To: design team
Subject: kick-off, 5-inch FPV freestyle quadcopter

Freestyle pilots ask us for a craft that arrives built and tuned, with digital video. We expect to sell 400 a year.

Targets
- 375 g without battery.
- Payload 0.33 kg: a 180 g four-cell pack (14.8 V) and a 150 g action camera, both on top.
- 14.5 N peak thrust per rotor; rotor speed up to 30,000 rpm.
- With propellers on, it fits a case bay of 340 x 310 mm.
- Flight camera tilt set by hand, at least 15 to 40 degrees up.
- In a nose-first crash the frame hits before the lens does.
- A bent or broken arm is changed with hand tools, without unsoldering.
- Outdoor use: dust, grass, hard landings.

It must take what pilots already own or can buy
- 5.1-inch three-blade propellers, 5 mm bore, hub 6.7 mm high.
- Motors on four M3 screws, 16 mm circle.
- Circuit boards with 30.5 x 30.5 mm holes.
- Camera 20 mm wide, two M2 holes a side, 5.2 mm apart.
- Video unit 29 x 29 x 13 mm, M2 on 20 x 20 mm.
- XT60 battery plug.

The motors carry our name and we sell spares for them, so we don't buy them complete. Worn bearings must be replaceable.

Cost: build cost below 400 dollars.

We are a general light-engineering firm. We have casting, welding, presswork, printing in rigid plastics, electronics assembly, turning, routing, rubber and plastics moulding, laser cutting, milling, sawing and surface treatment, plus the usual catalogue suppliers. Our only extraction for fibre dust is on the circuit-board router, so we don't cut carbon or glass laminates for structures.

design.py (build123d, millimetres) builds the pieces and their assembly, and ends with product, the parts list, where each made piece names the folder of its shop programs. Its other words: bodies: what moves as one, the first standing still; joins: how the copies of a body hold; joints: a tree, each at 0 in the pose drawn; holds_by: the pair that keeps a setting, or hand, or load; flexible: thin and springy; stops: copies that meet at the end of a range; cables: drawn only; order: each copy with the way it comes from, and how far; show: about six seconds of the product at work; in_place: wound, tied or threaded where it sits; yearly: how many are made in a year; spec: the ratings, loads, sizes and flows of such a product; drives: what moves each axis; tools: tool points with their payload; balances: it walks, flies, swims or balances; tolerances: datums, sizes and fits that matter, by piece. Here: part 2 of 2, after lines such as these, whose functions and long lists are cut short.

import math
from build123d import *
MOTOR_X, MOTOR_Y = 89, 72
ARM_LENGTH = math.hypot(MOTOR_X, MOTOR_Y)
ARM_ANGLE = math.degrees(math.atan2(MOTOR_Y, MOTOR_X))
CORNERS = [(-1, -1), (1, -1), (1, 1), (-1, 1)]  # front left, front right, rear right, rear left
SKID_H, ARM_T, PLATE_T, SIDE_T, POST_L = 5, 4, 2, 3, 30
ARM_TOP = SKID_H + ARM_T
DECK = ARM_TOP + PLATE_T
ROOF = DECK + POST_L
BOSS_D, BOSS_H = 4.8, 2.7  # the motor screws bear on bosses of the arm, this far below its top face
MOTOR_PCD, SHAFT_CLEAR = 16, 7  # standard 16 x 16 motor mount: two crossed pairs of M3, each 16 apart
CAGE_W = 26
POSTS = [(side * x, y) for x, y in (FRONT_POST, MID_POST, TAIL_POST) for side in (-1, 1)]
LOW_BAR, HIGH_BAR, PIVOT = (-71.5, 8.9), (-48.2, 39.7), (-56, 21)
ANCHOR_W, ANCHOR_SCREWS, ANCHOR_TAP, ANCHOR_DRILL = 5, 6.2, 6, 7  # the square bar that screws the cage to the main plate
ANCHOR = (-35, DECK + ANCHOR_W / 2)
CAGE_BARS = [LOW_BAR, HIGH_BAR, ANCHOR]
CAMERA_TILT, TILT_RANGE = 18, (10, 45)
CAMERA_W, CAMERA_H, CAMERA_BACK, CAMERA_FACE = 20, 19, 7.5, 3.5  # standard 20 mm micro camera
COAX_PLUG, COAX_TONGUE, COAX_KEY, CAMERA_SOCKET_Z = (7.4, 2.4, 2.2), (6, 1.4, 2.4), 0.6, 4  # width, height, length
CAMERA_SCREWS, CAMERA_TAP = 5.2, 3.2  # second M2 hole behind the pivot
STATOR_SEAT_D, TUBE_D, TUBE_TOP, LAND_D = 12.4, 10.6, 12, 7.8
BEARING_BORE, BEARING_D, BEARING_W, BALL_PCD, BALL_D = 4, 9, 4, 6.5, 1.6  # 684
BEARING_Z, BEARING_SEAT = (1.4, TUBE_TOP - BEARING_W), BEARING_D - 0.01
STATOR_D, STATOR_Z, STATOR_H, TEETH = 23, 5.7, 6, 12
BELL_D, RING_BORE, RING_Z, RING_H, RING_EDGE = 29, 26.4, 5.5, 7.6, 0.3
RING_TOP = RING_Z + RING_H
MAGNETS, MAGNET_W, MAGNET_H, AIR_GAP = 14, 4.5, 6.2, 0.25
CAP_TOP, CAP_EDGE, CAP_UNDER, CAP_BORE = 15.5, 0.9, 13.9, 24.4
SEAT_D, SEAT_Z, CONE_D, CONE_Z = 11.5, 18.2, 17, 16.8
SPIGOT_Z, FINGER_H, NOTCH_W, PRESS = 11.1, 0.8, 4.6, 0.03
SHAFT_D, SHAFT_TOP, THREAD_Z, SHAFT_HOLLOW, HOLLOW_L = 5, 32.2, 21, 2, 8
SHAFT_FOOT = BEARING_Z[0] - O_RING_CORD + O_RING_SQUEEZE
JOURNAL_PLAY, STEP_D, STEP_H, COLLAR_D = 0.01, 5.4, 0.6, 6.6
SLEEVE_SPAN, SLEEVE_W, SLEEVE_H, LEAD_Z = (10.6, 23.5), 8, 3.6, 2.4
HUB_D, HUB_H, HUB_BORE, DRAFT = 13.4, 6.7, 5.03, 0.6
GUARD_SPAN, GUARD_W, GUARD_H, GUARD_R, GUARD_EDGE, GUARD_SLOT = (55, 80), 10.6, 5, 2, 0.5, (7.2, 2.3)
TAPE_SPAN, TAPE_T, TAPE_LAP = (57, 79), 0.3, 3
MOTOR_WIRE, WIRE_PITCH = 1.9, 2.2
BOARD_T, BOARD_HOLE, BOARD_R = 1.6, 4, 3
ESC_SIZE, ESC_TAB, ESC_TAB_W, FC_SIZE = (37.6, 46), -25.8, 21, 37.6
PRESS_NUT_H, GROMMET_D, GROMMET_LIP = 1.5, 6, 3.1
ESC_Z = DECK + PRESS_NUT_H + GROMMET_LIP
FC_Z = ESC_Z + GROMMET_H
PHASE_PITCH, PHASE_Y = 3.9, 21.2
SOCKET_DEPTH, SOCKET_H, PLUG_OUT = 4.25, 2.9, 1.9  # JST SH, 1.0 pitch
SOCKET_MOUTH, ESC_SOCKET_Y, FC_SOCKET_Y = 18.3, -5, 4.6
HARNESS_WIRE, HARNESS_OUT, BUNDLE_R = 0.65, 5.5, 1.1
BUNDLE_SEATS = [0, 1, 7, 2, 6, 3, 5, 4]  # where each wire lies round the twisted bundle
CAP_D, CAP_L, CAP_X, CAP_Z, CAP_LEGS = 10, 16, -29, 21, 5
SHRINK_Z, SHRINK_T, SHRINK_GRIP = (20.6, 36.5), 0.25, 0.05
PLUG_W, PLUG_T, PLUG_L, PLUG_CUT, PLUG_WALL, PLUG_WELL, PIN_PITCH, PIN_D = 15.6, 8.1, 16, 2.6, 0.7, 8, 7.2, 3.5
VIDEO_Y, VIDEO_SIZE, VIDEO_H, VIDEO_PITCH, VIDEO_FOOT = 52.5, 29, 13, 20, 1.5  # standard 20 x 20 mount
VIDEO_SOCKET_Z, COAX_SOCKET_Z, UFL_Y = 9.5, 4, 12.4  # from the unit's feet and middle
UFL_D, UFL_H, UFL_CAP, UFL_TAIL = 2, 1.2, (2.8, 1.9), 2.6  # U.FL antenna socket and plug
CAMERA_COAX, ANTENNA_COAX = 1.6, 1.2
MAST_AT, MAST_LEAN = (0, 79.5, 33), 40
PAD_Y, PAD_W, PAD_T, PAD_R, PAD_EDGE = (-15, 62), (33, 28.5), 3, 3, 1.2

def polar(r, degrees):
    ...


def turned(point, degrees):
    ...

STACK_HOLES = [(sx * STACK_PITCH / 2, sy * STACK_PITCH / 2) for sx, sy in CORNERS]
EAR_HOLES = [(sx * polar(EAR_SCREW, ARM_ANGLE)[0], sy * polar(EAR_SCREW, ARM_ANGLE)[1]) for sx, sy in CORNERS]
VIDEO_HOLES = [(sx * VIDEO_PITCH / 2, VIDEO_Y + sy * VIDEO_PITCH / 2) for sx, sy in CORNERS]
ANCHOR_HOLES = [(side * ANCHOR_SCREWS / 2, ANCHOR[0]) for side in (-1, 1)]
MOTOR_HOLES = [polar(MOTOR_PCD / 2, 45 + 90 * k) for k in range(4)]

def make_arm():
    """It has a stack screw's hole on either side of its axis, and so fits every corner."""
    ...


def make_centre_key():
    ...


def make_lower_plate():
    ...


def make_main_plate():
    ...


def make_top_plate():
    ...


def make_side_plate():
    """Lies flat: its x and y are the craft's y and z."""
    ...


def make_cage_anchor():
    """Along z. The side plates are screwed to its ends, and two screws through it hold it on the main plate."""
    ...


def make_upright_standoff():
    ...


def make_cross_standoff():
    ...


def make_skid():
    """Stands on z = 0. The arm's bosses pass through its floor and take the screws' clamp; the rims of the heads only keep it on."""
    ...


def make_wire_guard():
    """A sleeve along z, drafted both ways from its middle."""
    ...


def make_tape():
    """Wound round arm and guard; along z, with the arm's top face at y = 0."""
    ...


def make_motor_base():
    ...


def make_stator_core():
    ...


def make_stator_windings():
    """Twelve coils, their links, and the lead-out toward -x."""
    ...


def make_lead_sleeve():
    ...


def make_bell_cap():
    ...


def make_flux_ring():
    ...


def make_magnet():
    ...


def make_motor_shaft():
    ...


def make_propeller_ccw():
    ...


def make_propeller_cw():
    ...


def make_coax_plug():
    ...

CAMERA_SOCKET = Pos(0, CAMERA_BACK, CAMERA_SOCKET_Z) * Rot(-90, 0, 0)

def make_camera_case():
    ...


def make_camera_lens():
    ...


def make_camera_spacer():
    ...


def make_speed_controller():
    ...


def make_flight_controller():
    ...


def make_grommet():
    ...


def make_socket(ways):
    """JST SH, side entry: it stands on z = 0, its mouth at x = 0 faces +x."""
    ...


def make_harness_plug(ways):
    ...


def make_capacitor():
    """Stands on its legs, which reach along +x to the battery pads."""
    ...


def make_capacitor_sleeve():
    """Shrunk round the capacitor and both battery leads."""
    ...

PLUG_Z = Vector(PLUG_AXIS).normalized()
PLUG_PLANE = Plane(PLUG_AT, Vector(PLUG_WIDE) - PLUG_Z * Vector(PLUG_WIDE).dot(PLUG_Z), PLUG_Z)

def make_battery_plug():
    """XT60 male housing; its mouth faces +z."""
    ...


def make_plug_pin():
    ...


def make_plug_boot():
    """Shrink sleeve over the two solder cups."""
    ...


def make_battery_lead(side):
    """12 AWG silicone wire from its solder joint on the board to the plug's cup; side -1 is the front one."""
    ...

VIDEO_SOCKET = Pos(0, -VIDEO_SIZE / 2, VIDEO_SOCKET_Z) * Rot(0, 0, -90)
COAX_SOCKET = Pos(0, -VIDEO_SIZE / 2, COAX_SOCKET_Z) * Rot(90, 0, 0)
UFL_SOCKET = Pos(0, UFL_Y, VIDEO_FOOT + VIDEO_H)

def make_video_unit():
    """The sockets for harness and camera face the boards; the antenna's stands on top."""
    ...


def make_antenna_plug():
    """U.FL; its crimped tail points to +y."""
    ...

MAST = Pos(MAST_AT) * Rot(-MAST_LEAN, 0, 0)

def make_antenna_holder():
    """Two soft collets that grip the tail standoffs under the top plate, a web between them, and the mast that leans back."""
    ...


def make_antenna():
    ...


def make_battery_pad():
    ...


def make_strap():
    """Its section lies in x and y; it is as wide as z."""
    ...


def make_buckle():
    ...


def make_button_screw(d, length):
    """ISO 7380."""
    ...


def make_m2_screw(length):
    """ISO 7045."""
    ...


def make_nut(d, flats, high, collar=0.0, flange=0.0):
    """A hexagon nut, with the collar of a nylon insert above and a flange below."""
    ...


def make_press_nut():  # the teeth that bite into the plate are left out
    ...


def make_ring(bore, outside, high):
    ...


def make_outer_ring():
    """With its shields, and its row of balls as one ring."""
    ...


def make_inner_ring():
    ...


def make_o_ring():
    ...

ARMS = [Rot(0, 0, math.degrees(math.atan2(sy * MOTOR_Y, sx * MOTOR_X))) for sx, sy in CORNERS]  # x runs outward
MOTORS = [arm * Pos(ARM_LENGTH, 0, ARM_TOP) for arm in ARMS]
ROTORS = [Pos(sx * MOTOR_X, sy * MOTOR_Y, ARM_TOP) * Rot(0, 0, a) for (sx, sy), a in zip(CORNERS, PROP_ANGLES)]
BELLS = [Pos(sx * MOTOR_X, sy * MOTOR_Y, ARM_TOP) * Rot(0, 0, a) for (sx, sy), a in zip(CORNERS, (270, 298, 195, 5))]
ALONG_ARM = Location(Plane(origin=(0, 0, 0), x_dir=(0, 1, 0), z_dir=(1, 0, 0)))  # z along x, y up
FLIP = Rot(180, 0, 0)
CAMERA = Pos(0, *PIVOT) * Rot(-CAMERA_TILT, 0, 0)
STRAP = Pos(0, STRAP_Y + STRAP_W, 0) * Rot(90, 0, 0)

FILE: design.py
CAGE_OUT = CAGE_W / 2 + SIDE_T
SOCKETS_8 = [Pos(SOCKET_MOUTH, ESC_SOCKET_Y, ESC_Z) * FLIP, Pos(SOCKET_MOUTH, FC_SOCKET_Y, FC_Z) * FLIP]
SOCKET_6 = Pos(0, SOCKET_MOUTH, FC_Z + BOARD_T) * Rot(0, 0, 90)
VIDEO = Pos(0, VIDEO_Y, DECK)
CAMERA_BOLTS = [CAMERA * Pos(side * CAGE_OUT, y, 0) * Rot(0, 90 * side, 0) for side in (-1, 1) for y in (0, CAMERA_SCREWS)]

if __name__ == "__main__":
    arm, side_plate, post, bar, skid, guard, tape = make_arm(), make_side_plate(), make_upright_standoff(), make_cross_standoff(), make_skid(), make_wire_guard(), make_tape()
    base, core, windings, sleeve, cap, ring, magnet, shaft = (make_motor_base(), make_stator_core(), make_stator_windings(), make_lead_sleeve(), make_bell_cap(), make_flux_ring(), make_magnet(), make_motor_shaft())
    outer, inner, o_ring, thrust_washer, foot_screw = make_outer_ring(), make_inner_ring(), make_o_ring(), make_ring(2.7, 6, 0.5), make_button_screw(2.5, 4)
    ccw, cw, prop_nut = make_propeller_ccw(), make_propeller_cw(), make_nut(5, 8, 4.6, 1.8, 11.8)
    m3x6, m3x8, m3x10, m3x30 = (make_button_screw(3, length) for length in (6, 8, 10, 30))
    m2x6, m2x8 = make_m2_screw(6), make_m2_screw(8)
    press_nut, lock_nut, grommet, spacer, pin = make_press_nut(), make_nut(3, 5.5, 2.4, 1.6), make_grommet(), make_camera_spacer(), make_plug_pin()
    socket_8, plug_8, plug_6, coax_plug = make_socket(8), make_harness_plug(8), make_harness_plug(6), make_coax_plug()
    assembly = Compound(children=[
        Pos(0, 0, ARM_TOP) * make_main_plate(),  # Main plate-1
        Pos(0, 0, SKID_H - PLATE_T) * make_lower_plate(),  # Lower plate-1
        Pos(0, 0, ROOF) * make_top_plate(),  # Top plate-1
        Pos(0, 0, SKID_H) * make_centre_key(),  # Centre key-1
        *[at * Pos(0, 0, SKID_H) * arm for at in ARMS],  # Arm
        *[Pos(x, 0, 0) * ALONG_ARM * side_plate for x in (-CAGE_OUT, CAGE_W / 2)],  # Side plate
        *[Pos(x, y, DECK) * post for x, y in POSTS],  # Upright standoff
        *[Pos(-CAGE_W / 2, y, z) * ALONG_ARM * bar for y, z in (LOW_BAR, HIGH_BAR)],  # Cross standoff
        Pos(-CAGE_W / 2, *ANCHOR) * ALONG_ARM * make_cage_anchor(),  # Cage anchor-1
        *[Pos(x, y, ARM_TOP) * FLIP * m3x8 for x, y in POSTS],  # Frame screw, thread lock
        *[Pos(x, y, ROOF + PLATE_T) * m3x8 for x, y in POSTS],  # Frame screw, thread lock
        *[Pos(side * CAGE_OUT, y, z) * Rot(0, 90 * side, 0) * m3x8 for side in (-1, 1) for y, z in CAGE_BARS],  # Frame screw, thread lock
        *[Pos(x, y, ARM_TOP) * FLIP * m3x8 for x, y in ANCHOR_HOLES],  # Frame screw, thread lock
        *[Pos(x, y, DECK) * press_nut for x, y in EAR_HOLES + STACK_HOLES],  # Press nut
        *[Pos(x, y, SKID_H - PLATE_T) * FLIP * m3x10 for x, y in EAR_HOLES],  # Arm screw, thread lock
        *[Pos(x, y, SKID_H - PLATE_T) * FLIP * m3x30 for x, y in STACK_HOLES],  # Stack screw, thread lock
        *[at * Pos(0, 0, -ARM_TOP) * skid for at in MOTORS],  # Skid
        *[at * Pos(x, y, -BOSS_H) * FLIP * m3x6 for at in MOTORS for x, y in MOTOR_HOLES],  # Motor screw, thread lock
        *[at * base for at in MOTORS],  # Motor base
        *[at * core for at in MOTORS],  # Stator core
        *[at * windings for at in MOTORS],  # Stator windings
        *[at * sleeve for at in MOTORS],  # Stator lead sleeve
        *[at * Pos(0, 0, z) * outer for at in MOTORS for z in BEARING_Z],  # Bearing outer ring
        *[at * Pos(0, 0, z) * inner for at in MOTORS for z in BEARING_Z],  # Bearing inner ring
        *[at * cap for at in BELLS],  # Bell cap
        *[at * ring for at in BELLS],  # Flux ring
        *[at * Rot(0, 0, k * 360 / MAGNETS) * magnet for at in BELLS for k in range(0, MAGNETS, 2)],  # Magnet N
        *[at * Rot(0, 0, k * 360 / MAGNETS) * magnet for at in BELLS for k in range(1, MAGNETS, 2)],  # Magnet S
        *[at * shaft for at in BELLS],  # Motor shaft
        *[at * Pos(0, 0, (SHAFT_FOOT + BEARING_Z[0]) / 2) * o_ring for at in BELLS],  # Preload O-ring
        *[at * Pos(0, 0, SHAFT_FOOT) * FLIP * thrust_washer for at in BELLS],  # Shaft washer
        *[at * Pos(0, 0, SHAFT_FOOT - 0.5) * FLIP * foot_screw for at in BELLS],  # Shaft screw, thread lock
        *[at * Pos(0, 0, SEAT_Z) * ccw for at in ROTORS[::2]],  # Propeller CCW
        *[at * Pos(0, 0, SEAT_Z) * cw for at in ROTORS[1::2]],  # Propeller CW
        *[at * Pos(0, 0, SEAT_Z + HUB_H) * prop_nut for at in ROTORS],  # Propeller nut
        *[at * Pos(sum(GUARD_SPAN) / 2, 0, ARM_TOP + GUARD_H / 2) * ALONG_ARM * guard for at in ARMS],  # Wire guard
        *[at * Pos(TAPE_SPAN[0], 0, ARM_TOP) * ALONG_ARM * tape for at in ARMS],  # Tape wrap
        CAMERA * make_camera_case(),  # Camera case-1
        CAMERA * make_camera_lens(),  # Camera lens-1
        *[CAMERA * Pos(side * CAGE_W / 2, 0, 0) * Rot(0, -90 * side, 0) * spacer for side in (-1, 1)],  # Camera spacer
        *[at * m2x8 for at in CAMERA_BOLTS],  # Camera screw, thread lock
        Pos(0, 0, ESC_Z) * make_speed_controller(),  # Speed controller-1
        Pos(0, 0, FC_Z) * make_flight_controller(),  # Flight controller-1
        *[Pos(x, y, z - GROMMET_LIP) * grommet for z in (ESC_Z, FC_Z) for x, y in STACK_HOLES],  # Grommet
        *[Pos(x, y, FC_Z + BOARD_T + GROMMET_LIP) * lock_nut for x, y in STACK_HOLES],  # Stack lock nut
        *[at * socket_8 for at in SOCKETS_8],  # Stack socket
        *[at * plug_8 for at in SOCKETS_8],  # Stack harness plug
        SOCKET_6 * make_socket(6),  # Video socket-1
        *[at * plug_6 for at in (SOCKET_6, VIDEO * VIDEO_SOCKET)],  # Video harness plug
        *[at * coax_plug for at in (CAMERA * CAMERA_SOCKET, VIDEO * COAX_SOCKET)],  # Camera cable plug
        VIDEO * UFL_SOCKET * make_antenna_plug(),  # Antenna plug-1
        Pos(CAP_X, 0, CAP_Z) * make_capacitor(),  # Capacitor-1
        Pos(0, 0, SHRINK_Z[0]) * make_capacitor_sleeve(),  # Capacitor sleeve-1
        make_battery_lead(-1),  # Red battery lead-1
        make_battery_lead(1),  # Black battery lead-1
        PLUG_PLANE.location * make_battery_plug(),  # Battery plug-1
        *[PLUG_PLANE.location * Pos(side * PIN_PITCH / 2, 0, 0) * pin for side in (-1, 1)],  # Battery plug pin
        PLUG_PLANE.location * make_plug_boot(),  # Plug boot-1
        VIDEO * make_video_unit(),  # Video unit-1
        *[Pos(x, y, ARM_TOP) * FLIP * m2x6 for x, y in VIDEO_HOLES],  # Video unit screw, thread lock
        make_antenna_holder(),  # Antenna holder-1
        MAST * make_antenna(),  # Antenna-1
        Pos(0, 0, ROOF + PLATE_T) * make_battery_pad(),  # Battery pad-1
        STRAP * make_strap(),  # Battery strap-1
        STRAP * make_buckle(),  # Strap buckle-1
    ])


# ---- Wiring
def wire(d, finish, points, first=None, last=None, ends=("frame", "frame")):
    """A cable through points; it leaves along first and arrives along last."""
    points = [Vector(p) for p in points]
    ways = [Vector(first or points[1] - points[0])] + [(b - a).normalized() + (c - b).normalized() for a, b, c in zip(points, points[1:], points[2:])] + [Vector(last or points[-1] - points[-2])]
    bodies = [ends[0]] + ["frame"] * (len(points) - 2) + [ends[1]]
    return {"d": d, "finish": finish, "through": [[body, [round(v, 2) for v in p], [round(v, 3) for v in way.normalized()]] for body, p, way in zip(bodies, points, ways)]}


def motor_lead(corner, lane):
    """From the stator along the arm to its pad; lane 0 is next to the craft's centre line."""
    sx, sy = corner
    on_arm = lambda along, z: (*turned((along, (1 - lane) * WIRE_PITCH), ARM_ANGLE), ARM_TOP + z)
    pad = (PHASE_PITCH * (lane + 0.5), PHASE_Y, ESC_Z + BOARD_T + MOTOR_WIRE / 2)
    run = [on_arm(ARM_LENGTH - SLEEVE_SPAN[0], LEAD_Z), on_arm(ARM_LENGTH - SLEEVE_SPAN[1] - 1, LEAD_Z), *[on_arm(along, GUARD_H / 2) for along in (GUARD_SPAN[1] + 1, GUARD_SPAN[0] + 1, GUARD_SPAN[0] - 3)]]
    sweep_in = [(29 + lane, 29.2 - 2.9 * lane, 14.4 + 0.4 * lane), (16.5 + 2 * lane, 29.6 - 2.3 * lane, 16.6 + 0.3 * lane), (pad[0] + 5.2 - 0.3 * lane, 27.4 - 1.5 * lane, 18.2)]
    return wire(MOTOR_WIRE, "black rubber", [(sx * x, sy * y, z) for x, y, z in run + sweep_in + [pad]], last=(-sx * 0.8, -sy, 0))


def stack_wire(k, finish):
    """From pin k + 1 of the flight controller to the same pin of the speed controller; pin 1 is the rearmost on both. The bundle is twisted once round."""
    x, lane = SOCKET_MOUTH + PLUG_OUT, 3.5 - k
    upper, lower = Vector(x, FC_SOCKET_Y, FC_Z - SOCKET_H / 2), Vector(x, ESC_SOCKET_Y, ESC_Z - SOCKET_H / 2)
    up, out = (upper - lower).normalized(), Vector(1, 0, 0)
    loop = []
    for angle in range(45, 136, 15):
        (cos, sin), (u, v) = polar(1, angle), polar(BUNDLE_R, BUNDLE_SEATS[k] * 45 + 4 * (angle - 45))
        loop.append(lower + (upper - lower) * (1 + cos) / 2 + out * HARNESS_OUT * sin + (up * cos + out * sin) * u + up.cross(out) * v)
    return wire(HARNESS_WIRE, finish, [upper + (0, lane, 0), *loop, lower + (0, lane, 0)], out, -out)


def video_wire(k, finish):
    x, z = 2.5 - k, SOCKET_H / 2
    return wire(HARNESS_WIRE, finish, [(x, SOCKET_MOUTH + PLUG_OUT, FC_Z + BOARD_T + z), (x, VIDEO_Y - VIDEO_SIZE / 2 - PLUG_OUT, DECK + VIDEO_SOCKET_Z + z)], (0, 1, 0), (0, 1, 0))


def camera_cable():
    """Over the cage's anchor, then along the main plate under the speed controller, away from the gyroscope and the strap."""
    start, end = ((at * Pos(0, 0, COAX_PLUG[2])).position for at in (CAMERA * CAMERA_SOCKET, VIDEO * COAX_SOCKET))
    low, edge = DECK + CAMERA_COAX / 2 + 0.1, ESC_SIZE[1] / 2
    run = [(0, ANCHOR[0], DECK + ANCHOR_W + 2), (0, -edge, low + 0.8), *[(0, y, low) for y in (-edge / 2, 0, edge)]]
    return wire(CAMERA_COAX, "black plastic", [start, *run, end], (0, *polar(1, -CAMERA_TILT)), (0, 1, 0), ("camera", "frame"))


def antenna_cable():
    end = VIDEO * UFL_SOCKET * Pos(0, UFL_TAIL, UFL_CAP[1] - ANTENNA_COAX / 2 - 0.2)
    return wire(ANTENNA_COAX, "black plastic", [MAST_AT, (MAST * Pos(0, 0, -6)).position, end.position], last=(0, -1, 0))


def copies(piece, first, last=None):
    return [f"{piece}-{k}" for k in range(first, (last or first) + 1)]


def put(names, way, travel):
    return {"put": names, "from": list(way), "travel": travel}


def screwed(name, way, screw):
    """One hand holds the bar while the other drives its screw from the far side."""
    return put([name], way, 5), put(copies("Frame screw, thread lock", screw), [-v for v in way], 10)


def under_lead(name, drop):
    """In from the right, under the battery lead, and down."""
    return {"put": [name], "path": [[0, 0, drop], [50, 0, 0]]}


ABOVE, BELOW, LEFT, RIGHT, AHEAD = (0, 0, 1), (0, 0, -1), (-1, 0, 0), (1, 0, 0), (0, -1, 0)
ROTOR_NAMES = ["front left rotor", "front right rotor", "rear right rotor", "rear left rotor"]
PROPELLERS = ["Propeller CCW-1", "Propeller CW-1", "Propeller CCW-2", "Propeller CW-2"]
PEAK_THRUST = 14.5  # newtons a rotor, at its peak torque
MAST_WAY = (0, *polar(1, 90 - MAST_LEAN))
FRAME = {"material": "aluminium 7075-T6", "finish": "#26272a anodised"}
MAGNET = {"material": "neodymium", "finish": "nickel", "grams": 0.3}
PROPELLER = {"material": "PC", "finish": "#26282d clear", "grams": 3.3}
GREY = "#8e9ca4"


def magnets_of(n, poles="NS"):
    return [name for pole in poles for name in copies(f"Magnet {pole}", MAGNETS // 2 * (n - 1) + 1, MAGNETS // 2 * n)]


def motor_steps(n):
    """North and south magnets alternate. Each bonded bell is spun on the balancing machine and trimmed to grade G6.3 (0.04 g mm) with epoxy putty
    on the wall of the cap's recess, which runs 1.5 clear of the windings. A jig clocks the stator's leads between two feet while its bond sets."""
    bearings = [[f"Bearing outer ring-{k}", f"Bearing inner ring-{k}"] for k in (2 * n - 1, 2 * n)]
    return [{"group": f"bell {n}", "steps": [{"put": [f"Bell cap-{n}"]}, put([f"Motor shaft-{n}"], BELOW, 25), put([f"Flux ring-{n}"], BELOW, 10),
                                             *[put(magnets_of(n, pole), BELOW, 10) for pole in "NS"]]},
            {"group": f"motor {n}", "steps": [{"put": [f"Motor base-{n}"]}, put(bearings[0], BELOW, 10), put(bearings[1], ABOVE, 10),
                                              put([f"Stator core-{n}", f"Stator windings-{n}", f"Stator lead sleeve-{n}"], ABOVE, 15), put([f"@bell {n}"], ABOVE, 20),
                                              put([f"Preload O-ring-{n}"], BELOW, 5), put([f"Shaft washer-{n}"], BELOW, 5), put([f"Shaft screw, thread lock-{n}"], BELOW, 8)]}]


def motor_joins(n):
    return [[f"Stator core-{n}", f"Motor base-{n}", "glue"], [f"Motor shaft-{n}", f"Bell cap-{n}", "press"], *[[f"Flux ring-{n}", f"Bell cap-{n}", how] for how in ("press", "glue")],
            *[[f"Bearing outer ring-{k}", f"Motor base-{n}", "press"] for k in (2 * n - 1, 2 * n)], *[[name, f"Flux ring-{n}", "glue"] for name in magnets_of(n)]]


def tapped(d, pitch, start, end):
    return {"male": False, "d": d, "pitch": pitch, "from": list(start), "to": list(end)}


STATOR = "wound stator for a brushless outrunner motor 2306, 2450 KV, 12 teeth 2.2 wide, 0.2 mm laminations, 40 A, with three leads"
CAMERA_UNIT = "HD FPV micro camera 20 mm, 1/3.2 inch sensor, with lens"
XT60 = "XT60 male battery plug, 60 A"
BATTERY_STRAP = "hook-and-loop battery strap 20 x 250 with steel buckle"

product = {
    "name": "5-inch FPV freestyle quadcopter",
    "yearly": 400,
    "balances": True,
    "pieces": {
        "Main plate": {"folder": "main_plate", **FRAME},
        "Lower plate": {"folder": "lower_plate", **FRAME},
        "Top plate": {"folder": "top_plate", **FRAME},
        "Centre key": {"folder": "centre_key", "material": "acetal (POM)", "finish": "black plastic"},  # it only places the arms
        "Arm": {"folder": "arm", **FRAME},
        "Side plate": {"folder": "side_plate", **FRAME},
        "Upright standoff": {"folder": "upright_standoff", "material": "aluminium 6061-T6", "finish": "#8a8378 anodised"},
        "Cross standoff": {"folder": "cross_standoff", "material": "aluminium 6061-T6", "finish": "#8a8378 anodised"},
        "Cage anchor": {"folder": "cage_anchor", "material": "aluminium 6061-T6", "finish": "#26272a anodised"},
        "Skid": {"folder": "skid", "material": "PA6", "finish": "black plastic"},
        "Motor base": {"folder": "motor_base", "material": "aluminium 7075-T6", "finish": "#3a3d42 anodised"},
        "Bell cap": {"folder": "bell_cap", "material": "aluminium 7075-T6", "finish": "#565c64 anodised"},
        "Flux ring": {"folder": "flux_ring", "material": "mild steel S235", "finish": "#3c3e44 paint"},
        "Motor shaft": {"folder": "motor_shaft", "material": "alloy steel 42CrMo4", "finish": "nickel",
                        "threads": [{"male": True, "d": SHAFT_D, "pitch": 0.8, "from": [0, 0, THREAD_Z], "to": [0, 0, SHAFT_TOP]}]},
        "Wire guard": {"folder": "wire_guard", "material": "TPE", "finish": "#6f747d rubber"},
        "Camera spacer": {"folder": "camera_spacer", "material": "TPU", "finish": f"{GREY} rubber"},  # moulded
        "Antenna holder": {"folder": "antenna_holder", "material": "TPU", "finish": f"{GREY} rubber"},  # moulded
        "Battery pad": {"folder": "battery_pad", "material": "rubber EPDM", "finish": "#34373c rubber"},
        "Speed controller": {"folder": "speed_controller", "material": "FR4", "finish": "black"},
        "Flight controller": {"folder": "flight_controller", "material": "FR4", "finish": "black"},
        # Propellers are a standard consumable: a maker of 400 craft a year buys them ready balanced, as its pilots buy their spares.
        "Propeller CCW": {"bought": "three-blade propeller 5.1 x 4.1 inch, anticlockwise, 5 mm bore, balanced", **PROPELLER},
        "Propeller CW": {"bought": "three-blade propeller 5.1 x 4.1 inch, clockwise, 5 mm bore, balanced", **PROPELLER},
        "Stator core": {"bought": STATOR, "material": "electrical steel", "finish": "dark grey steel", "grams": 8.8},
        "Stator windings": {"bought": STATOR, "material": "copper", "finish": "#d9c9a8 metal", "grams": 5.6},
        "Stator lead sleeve": {"bought": STATOR, "material": "polyolefin shrink sleeve", "finish": "#3c3a40 rubber", "grams": 0.2},
        "Magnet N": {"bought": "arc magnet N52SH, 4.5 x 6.2 x 1.4, north pole on the hollow face, marked red", **MAGNET},
        "Magnet S": {"bought": "arc magnet N52SH, 4.5 x 6.2 x 1.4, south pole on the hollow face", **MAGNET},
        "Bearing outer ring": {"bought": "BEARING 684"},
        "Bearing inner ring": {"bought": "BEARING 684"},
        "Preload O-ring": {"bought": "ORING 4x1.2"},
        "Shaft washer": {"bought": "ISO7089 M2.5", "finish": "brass"},
        "Shaft screw, thread lock": {"bought": "ISO7380 M2.5x4"},
        "Propeller nut": {"bought": "flanged nylon-insert lock nut M5, DIN 6926", "material": "steel", "finish": "blackened steel", "grams": 2.2, "threads": [tapped(5, 0.8, (0, 0, 0), (0, 0, 6.4))]},
        "Frame screw, thread lock": {"bought": "ISO7380 M3x8", "finish": "blackened steel"},
        "Arm screw, thread lock": {"bought": "ISO7380 M3x10", "finish": "blackened steel"},
        "Motor screw, thread lock": {"bought": "ISO7380 M3x6", "finish": "blackened steel"},
        "Stack screw, thread lock": {"bought": "ISO7380 M3x30", "finish": "blackened steel"},
        "Press nut": {"bought": "CLINCH M3", "finish": "blackened steel"},
        "Stack lock nut": {"bought": "ISO10511 M3"},
        "Camera screw, thread lock": {"bought": "ISO7045 M2x8", "finish": "blackened steel"},
        "Video unit screw, thread lock": {"bought": "ISO7045 M2x6"},
        "Grommet": {"bought": "silicone damping grommet M3 for a 4 mm board hole", "material": "silicone", "finish": "#f0c418 rubber", "grams": 0.15},
        "Tape wrap": {"bought": "PVC insulating tape, 22 wide, two turns", "material": "PVC", "finish": "#2b2c30 plastic", "grams": 0.4, "flexible": True},
        "Camera case": {"bought": CAMERA_UNIT, "material": "aluminium", "finish": "#787e80 paint", "grams": 4.5,
                        "threads": [tapped(2, 0.4, (side * CAMERA_W / 2, y, 0), (side * (CAMERA_W / 2 - CAMERA_TAP), y, 0)) for side in (-1, 1) for y in (0, CAMERA_SCREWS)]},
        "Camera lens": {"bought": CAMERA_UNIT, "material": "glass", "finish": "black plastic", "grams": 2},
        "Video unit": {"bought": "digital HD video transmitter and control receiver, 5.8 GHz, 7.4 to 26 V, 6 W", "material": "aluminium", "finish": "aluminium", "grams": 19,
                       "threads": [tapped(2, 0.4, (x, y - VIDEO_Y, 0), (x, y - VIDEO_Y, 5)) for x, y in VIDEO_HOLES]},
        "Antenna": {"bought": "circularly polarised antenna, 5.8 GHz, with coaxial lead", "material": "ABS", "finish": "black plastic", "grams": 3},
        "Stack socket": {"bought": "JST SH socket SM08B, 8 ways, 1 A", "material": "PA6", "finish": "white plastic", "grams": 0.15},
        "Stack harness plug": {"bought": "JST SH plug SHR-08V, 8 ways, 1 A", "material": "PA6", "finish": "white plastic", "grams": 0.1},
        "Video socket": {"bought": "JST SH socket SM06B, 6 ways, 1 A", "material": "PA6", "finish": "white plastic", "grams": 0.12},
        "Video harness plug": {"bought": "JST SH plug SHR-06V, 6 ways, 1 A", "material": "PA6", "finish": "white plastic", "grams": 0.08},
        "Camera cable plug": {"bought": "keyed micro-coaxial plug of the camera cable, 0.4 pitch", "material": "PA6", "finish": "black plastic", "grams": 0.1},
        "Antenna plug": {"bought": "U.FL plug, crimped on the antenna's lead", "material": "brass", "finish": "gold", "grams": 0.05},
        "Capacitor": {"bought": "low-ESR electrolytic capacitor 560 uF 35 V, 10 x 16", "material": "aluminium", "finish": "#39414f plastic", "grams": 2},
        "Capacitor sleeve": {"bought": "clear shrink sleeve 16 mm", "material": "polyolefin", "finish": "clear", "grams": 0.2, "flexible": True},
        "Red battery lead": {"bought": "silicone wire 12 AWG, red, 65 long, tinned end", "material": "copper", "finish": "#dc2f35 rubber", "grams": 3},
        "Black battery lead": {"bought": "silicone wire 12 AWG, black, 65 long, tinned end", "material": "copper", "finish": "black rubber", "grams": 3},
        "Battery plug": {"bought": XT60, "material": "PA6", "finish": "#f5a814 plastic", "grams": 1.2},
        "Battery plug pin": {"bought": XT60, "material": "brass", "finish": "gold", "grams": 1.1},
        "Plug boot": {"bought": "shrink sleeve 12 mm, adhesive lined", "material": "polyolefin", "finish": "#45474d rubber", "grams": 0.5, "flexible": True},
        "Battery strap": {"bought": BATTERY_STRAP, "material": "fabric", "finish": "#2c2e33 fabric", "grams": 5},
        "Strap buckle": {"bought": BATTERY_STRAP, "material": "steel", "finish": "nickel", "grams": 0.7},
    },
    "bodies": {
        "frame": ["Main plate-1"],
        **{name: [f"{piece}-{n}" for piece in ("Bell cap", "Flux ring", "Motor shaft", "Preload O-ring", "Shaft washer", "Shaft screw, thread lock", "Propeller nut")]
           + [PROPELLERS[n - 1], *copies("Bearing inner ring", 2 * n - 1, 2 * n), *magnets_of(n)] for n, name in enumerate(ROTOR_NAMES, 1)},
        "camera": ["Camera case-1", "Camera lens-1", "Camera cable plug-1", *copies("Camera spacer", 1, 2), *copies("Camera screw, thread lock", 1, 4)],
    },
    "joins": [
        *[join for n in range(1, 5) for join in motor_joins(n)],
        *[[f"Press nut-{n}", "Main plate-1", "press"] for n in range(1, 9)],
        *[[f"Tape wrap-{n}", f"{piece}-{n}", "glue"] for n in range(1, 5) for piece in ("Arm", "Wire guard")],
        ["Stack socket-1", "Speed controller-1", "solder"], ["Stack socket-2", "Flight controller-1", "solder"], ["Video socket-1", "Flight controller-1", "solder"],
        ["Stack harness plug-1", "Stack socket-1", "press"], ["Stack harness plug-2", "Stack socket-2", "press"], ["Video harness plug-1", "Video socket-1", "press"],  # friction locks that unplug by hand
        ["Camera cable plug-1", "Camera case-1", "press"], *[[plug, "Video unit-1", "press"] for plug in ("Video harness plug-2", "Camera cable plug-2", "Antenna plug-1")],
        ["Capacitor-1", "Speed controller-1", "solder"],
        ["Capacitor sleeve-1", "Capacitor-1", "clamp"],  # shrunk on with hot air, round both leads too
        ["Red battery lead-1", "Speed controller-1", "solder"], ["Black battery lead-1", "Speed controller-1", "solder"],
        ["Red battery lead-1", "Battery plug pin-1", "solder"], ["Black battery lead-1", "Battery plug pin-2", "solder"],
        ["Plug boot-1", "Battery plug-1", "glue"],  # shrunk on; its hot-melt lining bonds it to the cups and the leads
        ["Camera lens-1", "Camera case-1", "glue"],  # screwed in, focused and sealed by the camera's maker
        *[[name, "Antenna holder-1", "press"] for name in ("Antenna-1", *copies("Upright standoff", 5, 6))],
        ["Battery pad-1", "Top plate-1", "glue"],
        ["Battery strap-1", "Top plate-1", "tie"],  # a buckled loop that stays slack between the standoffs until a battery is in it
    ],
    "joints": [
        *[{"name": name, "type": "hinge", "on": "frame", "moves": name, "at": [sx * MOTOR_X, sy * MOTOR_Y, ARM_TOP + STATOR_Z], "axis": [0, 0, 1]} for name, (sx, sy) in zip(ROTOR_NAMES, CORNERS)],
        {"name": "camera tilt", "type": "hinge", "on": "frame", "moves": "camera", "at": [0, *PIVOT], "axis": [-1, 0, 0], "range": [a - CAMERA_TILT for a in TILT_RANGE], "holds_by": ["Camera spacer-1", "Side plate-1"]},
    ],
    "stops": [{"joint": "camera tilt", "at": a - CAMERA_TILT, "between": ["Camera screw, thread lock-2", "Side plate-1"]} for a in TILT_RANGE],

    # 2450 KV gives 3.9 mN m an ampere: 18 A lasting in the propeller's wash, 40 A peak.
    # At that peak a rotor lifts 14.5 N at about 28,000 rpm; it unloads to 30,000 rpm in fast flight on a full pack, and hovers near 10,000.
    "drives": [{"joint": name, "by": [f"Stator core-{n}", f"Flux ring-{n}"], "rated": 0.07, "peak": 0.15, "speed": 180000} for n, name in enumerate(ROTOR_NAMES, 1)],
    "tools": [{"on": "Battery pad-1", "at": [0, 0, ROOF + PLATE_T + PAD_T], "payload_kg": 0.33}],  # battery 180 g and action camera 150 g
    # Supply rails
    #   VBAT  14.8 V (16.8 full) from the pilot's 4S pack through the XT60 plug and two 12 AWG leads: 8 A in a hover; 43 A with all motors at their lasting 18 A (duty 0.6),
    #         when the switches lose 4.5 W; 160 A for a few seconds at full duty, when they lose 22 W (hot, 1.7 milliohms each) and each 6 W shunt 1.9 W
    #   3.3 V 0.1 A from the speed controller's regulator, for its four processors and the current amplifier
    #   9 V 1 A from the flight controller's converter, for the video unit and its camera
    #   5 V 0.5 A from the flight controller's second converter or from USB, and from it 3.3 V for processor, gyroscope, barometer and log memory
    # Each motor hangs on its own three-phase bridge by three 20 AWG leads and is commutated on back-EMF, so it has no encoder and no brake.
    # The eight-wire harness carries VBAT, ground, current, a spare and four motor signals; the six-wire harness 9 V, two grounds, two serial lines and the radio commands.
    # The commands come as S.Bus, which idles low; an inverter on the flight controller turns them over for the processor's serial port.
    # Camera and antenna reach the video unit by coaxial cables with plugs. The stop is the arming switch on the pilot's radio; unplugging isolates the craft.
    # the flight controller watches the pack's voltage and current, warns the pilot, and throttles back to 60 A after 2 seconds above it. The boards and the video unit are cooled by the airstream.
    "cables": [
        *[motor_lead(corner, lane) for corner in CORNERS for lane in range(3)],
        *[stack_wire(k, f"{colour} plastic") for k, colour in enumerate(["red", "black", "yellow", "white", "blue", "white", "red", "white"])],
        *[video_wire(k, f"{colour} plastic") for k, colour in enumerate(["red", "black", "white", "grey", "brown", "yellow"])],
        camera_cable(), antenna_cable(),
    ],
    "order": [
        *[step for n in range(1, 5) for step in motor_steps(n)],
        # The heavy joints are soldered on the bench, in the open; then each shrink sleeve is slid over the leads and shrunk.
        {"group": "battery lead", "steps": [{"put": ["Battery plug-1", *copies("Battery plug pin", 1, 2)]}, put(["Red battery lead-1", "Black battery lead-1"], -PLUG_Z, 10),
                                            {"put": ["Plug boot-1"], "in_place": "threaded"}]},
        {"group": "speed controller", "steps": [{"put": ["Speed controller-1"]}, put(["Stack socket-1"], BELOW, 5), put(["@battery lead"], ABOVE, 20), put(["Capacitor-1"], LEFT, 15),
                                                {"put": ["Capacitor sleeve-1"], "in_place": "threaded"}, put(copies("Grommet", 1, 4), ABOVE, 8)]},
        {"group": "flight controller", "steps": [{"put": ["Flight controller-1"]}, put(["Stack socket-2"], BELOW, 5), put(["Video socket-1"], ABOVE, 5), put(copies("Grommet", 5, 8), ABOVE, 8)]},
        {"group": "camera", "steps": [{"put": ["Camera case-1", "Camera lens-1"]}, put(["Camera cable plug-1"], (0, *polar(1, -CAMERA_TILT)), 6)]},
        {"group": "cage", "steps": [{"put": ["Side plate-1"]},
                                    *[step for k, bar in enumerate(("Cross standoff-1", "Cross standoff-2", "Cage anchor-1"), 13) for step in screwed(bar, RIGHT, k)],
                                    put(["Camera spacer-1"], RIGHT, 30), put(["@camera"], RIGHT, 30), put(copies("Camera screw, thread lock", 1, 2), LEFT, 10),
                                    put(["Camera spacer-2"], RIGHT, 6), put(["Side plate-2"], RIGHT, 6),
                                    put(copies("Frame screw, thread lock", 16, 18), RIGHT, 10), put(copies("Camera screw, thread lock", 3, 4), RIGHT, 10)]},
        {"put": ["Main plate-1"]},
        put(copies("Press nut", 1, 8), ABOVE, 5),
        *[step for k in range(1, 7) for step in screwed(f"Upright standoff-{k}", ABOVE, k)],
        put(["Video unit-1"], ABOVE, 35), put(copies("Video unit screw, thread lock", 1, 4), BELOW, 8),
        # The frame stands upside down on its standoffs: the key's tongues place the arms, which lie on the main plate until the screws are in.
        put(["Centre key-1"], BELOW, 8), *[put([f"Arm-{n}"], BELOW, 8) for n in range(1, 5)], put(["Lower plate-1"], BELOW, 5),
        put(copies("Arm screw, thread lock", 1, 4), BELOW, 12), put(copies("Stack screw, thread lock", 1, 4), BELOW, 32),
        *[step for n in range(1, 5) for step in (put([f"Skid-{n}"], BELOW, 8), put([f"@motor {n}"], ABOVE, 10), put(copies("Motor screw, thread lock", 4 * n - 3, 4 * n), BELOW, 15))],
        put(["@cage"], ABOVE, 40), put(copies("Frame screw, thread lock", 19, 20), BELOW, 10),  # over the front standoffs, while the far end of the camera's cable is free
        *[put([f"Wire guard-{n}"], (-sx * MOTOR_X, -sy * MOTOR_Y, 0), 12) for n, (sx, sy) in enumerate(CORNERS, 1)],  # slid over the motor leads
        {"put": copies("Tape wrap", 1, 4), "in_place": "wound"},
        put(["Camera cable plug-2"], AHEAD, 6),
        put(["@speed controller"], ABOVE, 35),  # the motor leads are soldered now, while their pads lie open, and the joints lacquered
        under_lead("@flight controller", 13), put(copies("Stack lock nut", 1, 4), ABOVE, 15),
        put(copies("Stack harness plug", 1, 2), RIGHT, 6), put(["Video harness plug-1"], (0, 1, 0), 6), put(["Video harness plug-2"], AHEAD, 6),
        put(["Antenna holder-1"], ABOVE, 20), put(["Antenna-1"], MAST_WAY, 45), put(["Antenna plug-1"], ABOVE, 5),
        under_lead("Top plate-1", 3), put(copies("Frame screw, thread lock", 7, 12), ABOVE, 10), under_lead("Battery pad-1", 3),
        {"put": ["Battery strap-1", "Strap buckle-1"], "in_place": "threaded"},
        put(PROPELLERS, ABOVE, 18), put(copies("Propeller nut", 1, 4), ABOVE, 10),
    ],
    "show": [
        {"move": {"camera tilt": TILT_RANGE[1] - CAMERA_TILT}, "seconds": 0.8},
        {"move": {"camera tilt": 0}, "seconds": 0.6},
        {"move": {name: 360 * sx * sy for name, (sx, sy) in zip(ROTOR_NAMES, CORNERS)}, "seconds": 1.2},
        {"move": {name: 3600 * sx * sy for name, (sx, sy) in zip(ROTOR_NAMES, CORNERS)}, "seconds": 3.5, "steady": True},
    ],
    "spec": {"grams": 375, "volts": 14.8, "use": "outdoor", "rpm": 30000,
             "loads": [{"on": f"Motor base-{n}", "newtons": PEAK_THRUST, "way": [0, 0, 1], "at": [sx * MOTOR_X, sy * MOTOR_Y, ARM_TOP]} for n, (sx, sy) in enumerate(CORNERS, 1)]},
    # The bearings' land and the shaft's journal set the O-ring's squeeze; the stator's tube, the cap's spigot and the ring's bore set the air gap and the run-out.
    "tolerances": {
        "Motor base": {"general": "ISO 2768-fH", "datums": [[*polar(MOTOR_PCD / 2 - 2, 45), 0], [0, 0, BEARING_Z[0] + 2]],
                       "features": [*[{"at": [0, 0, z + BEARING_W / 2], "size": "JS6", "position": 0.02} for z in BEARING_Z],
                                    *[{"at": [LAND_D / 2 + 0.3, 0, z], "place": 0.02} for z in (BEARING_Z[0] + BEARING_W, BEARING_Z[1])],
                                    {"at": [TUBE_D / 2, 0, STATOR_Z + STATOR_H / 2], "size": "h7", "position": 0.03}]},
        "Motor shaft": {"general": "ISO 2768-fH", "datums": [[STEP_D / 2 - 0.3, 0, TUBE_TOP], [(BEARING_BORE - JOURNAL_PLAY) / 2, 0, TUBE_TOP - 2]],
                        "features": [{"at": [(BEARING_BORE - JOURNAL_PLAY) / 2, 0, TUBE_TOP - 2], "size": "js6"}, {"at": [1.5, 0, SHAFT_FOOT], "place": 0.02},
                                     {"at": [(SHAFT_D + PRESS) / 2, 0, CAP_TOP], "size": "js6", "position": 0.01}, {"at": [SHAFT_D / 2, 0, SEAT_Z + 1.5], "size": "h7", "position": 0.02}]},
        "Bell cap": {"general": "ISO 2768-fH", "datums": [[SEAT_D / 2 - 1.5, 0, SEAT_Z], [SHAFT_D / 2, 0, CONE_Z]],
                     "features": [{"at": [SHAFT_D / 2, 0, CONE_Z], "size": "H7"}, {"at": [(RING_BORE + PRESS) / 2, 0, RING_TOP - 0.6], "size": "js6", "position": 0.02}]},
        "Flux ring": {"general": "ISO 2768-fH", "datums": [[BELL_D / 2 - 0.3, 0, RING_TOP], [RING_BORE / 2, 0, RING_Z + RING_H / 2]],
                      "features": [{"at": [RING_BORE / 2, 0, RING_Z + RING_H / 2], "size": "JS7"}, {"at": [BELL_D / 2, 0, RING_Z + RING_H / 2], "size": "h9", "position": 0.02}]},
    },
}
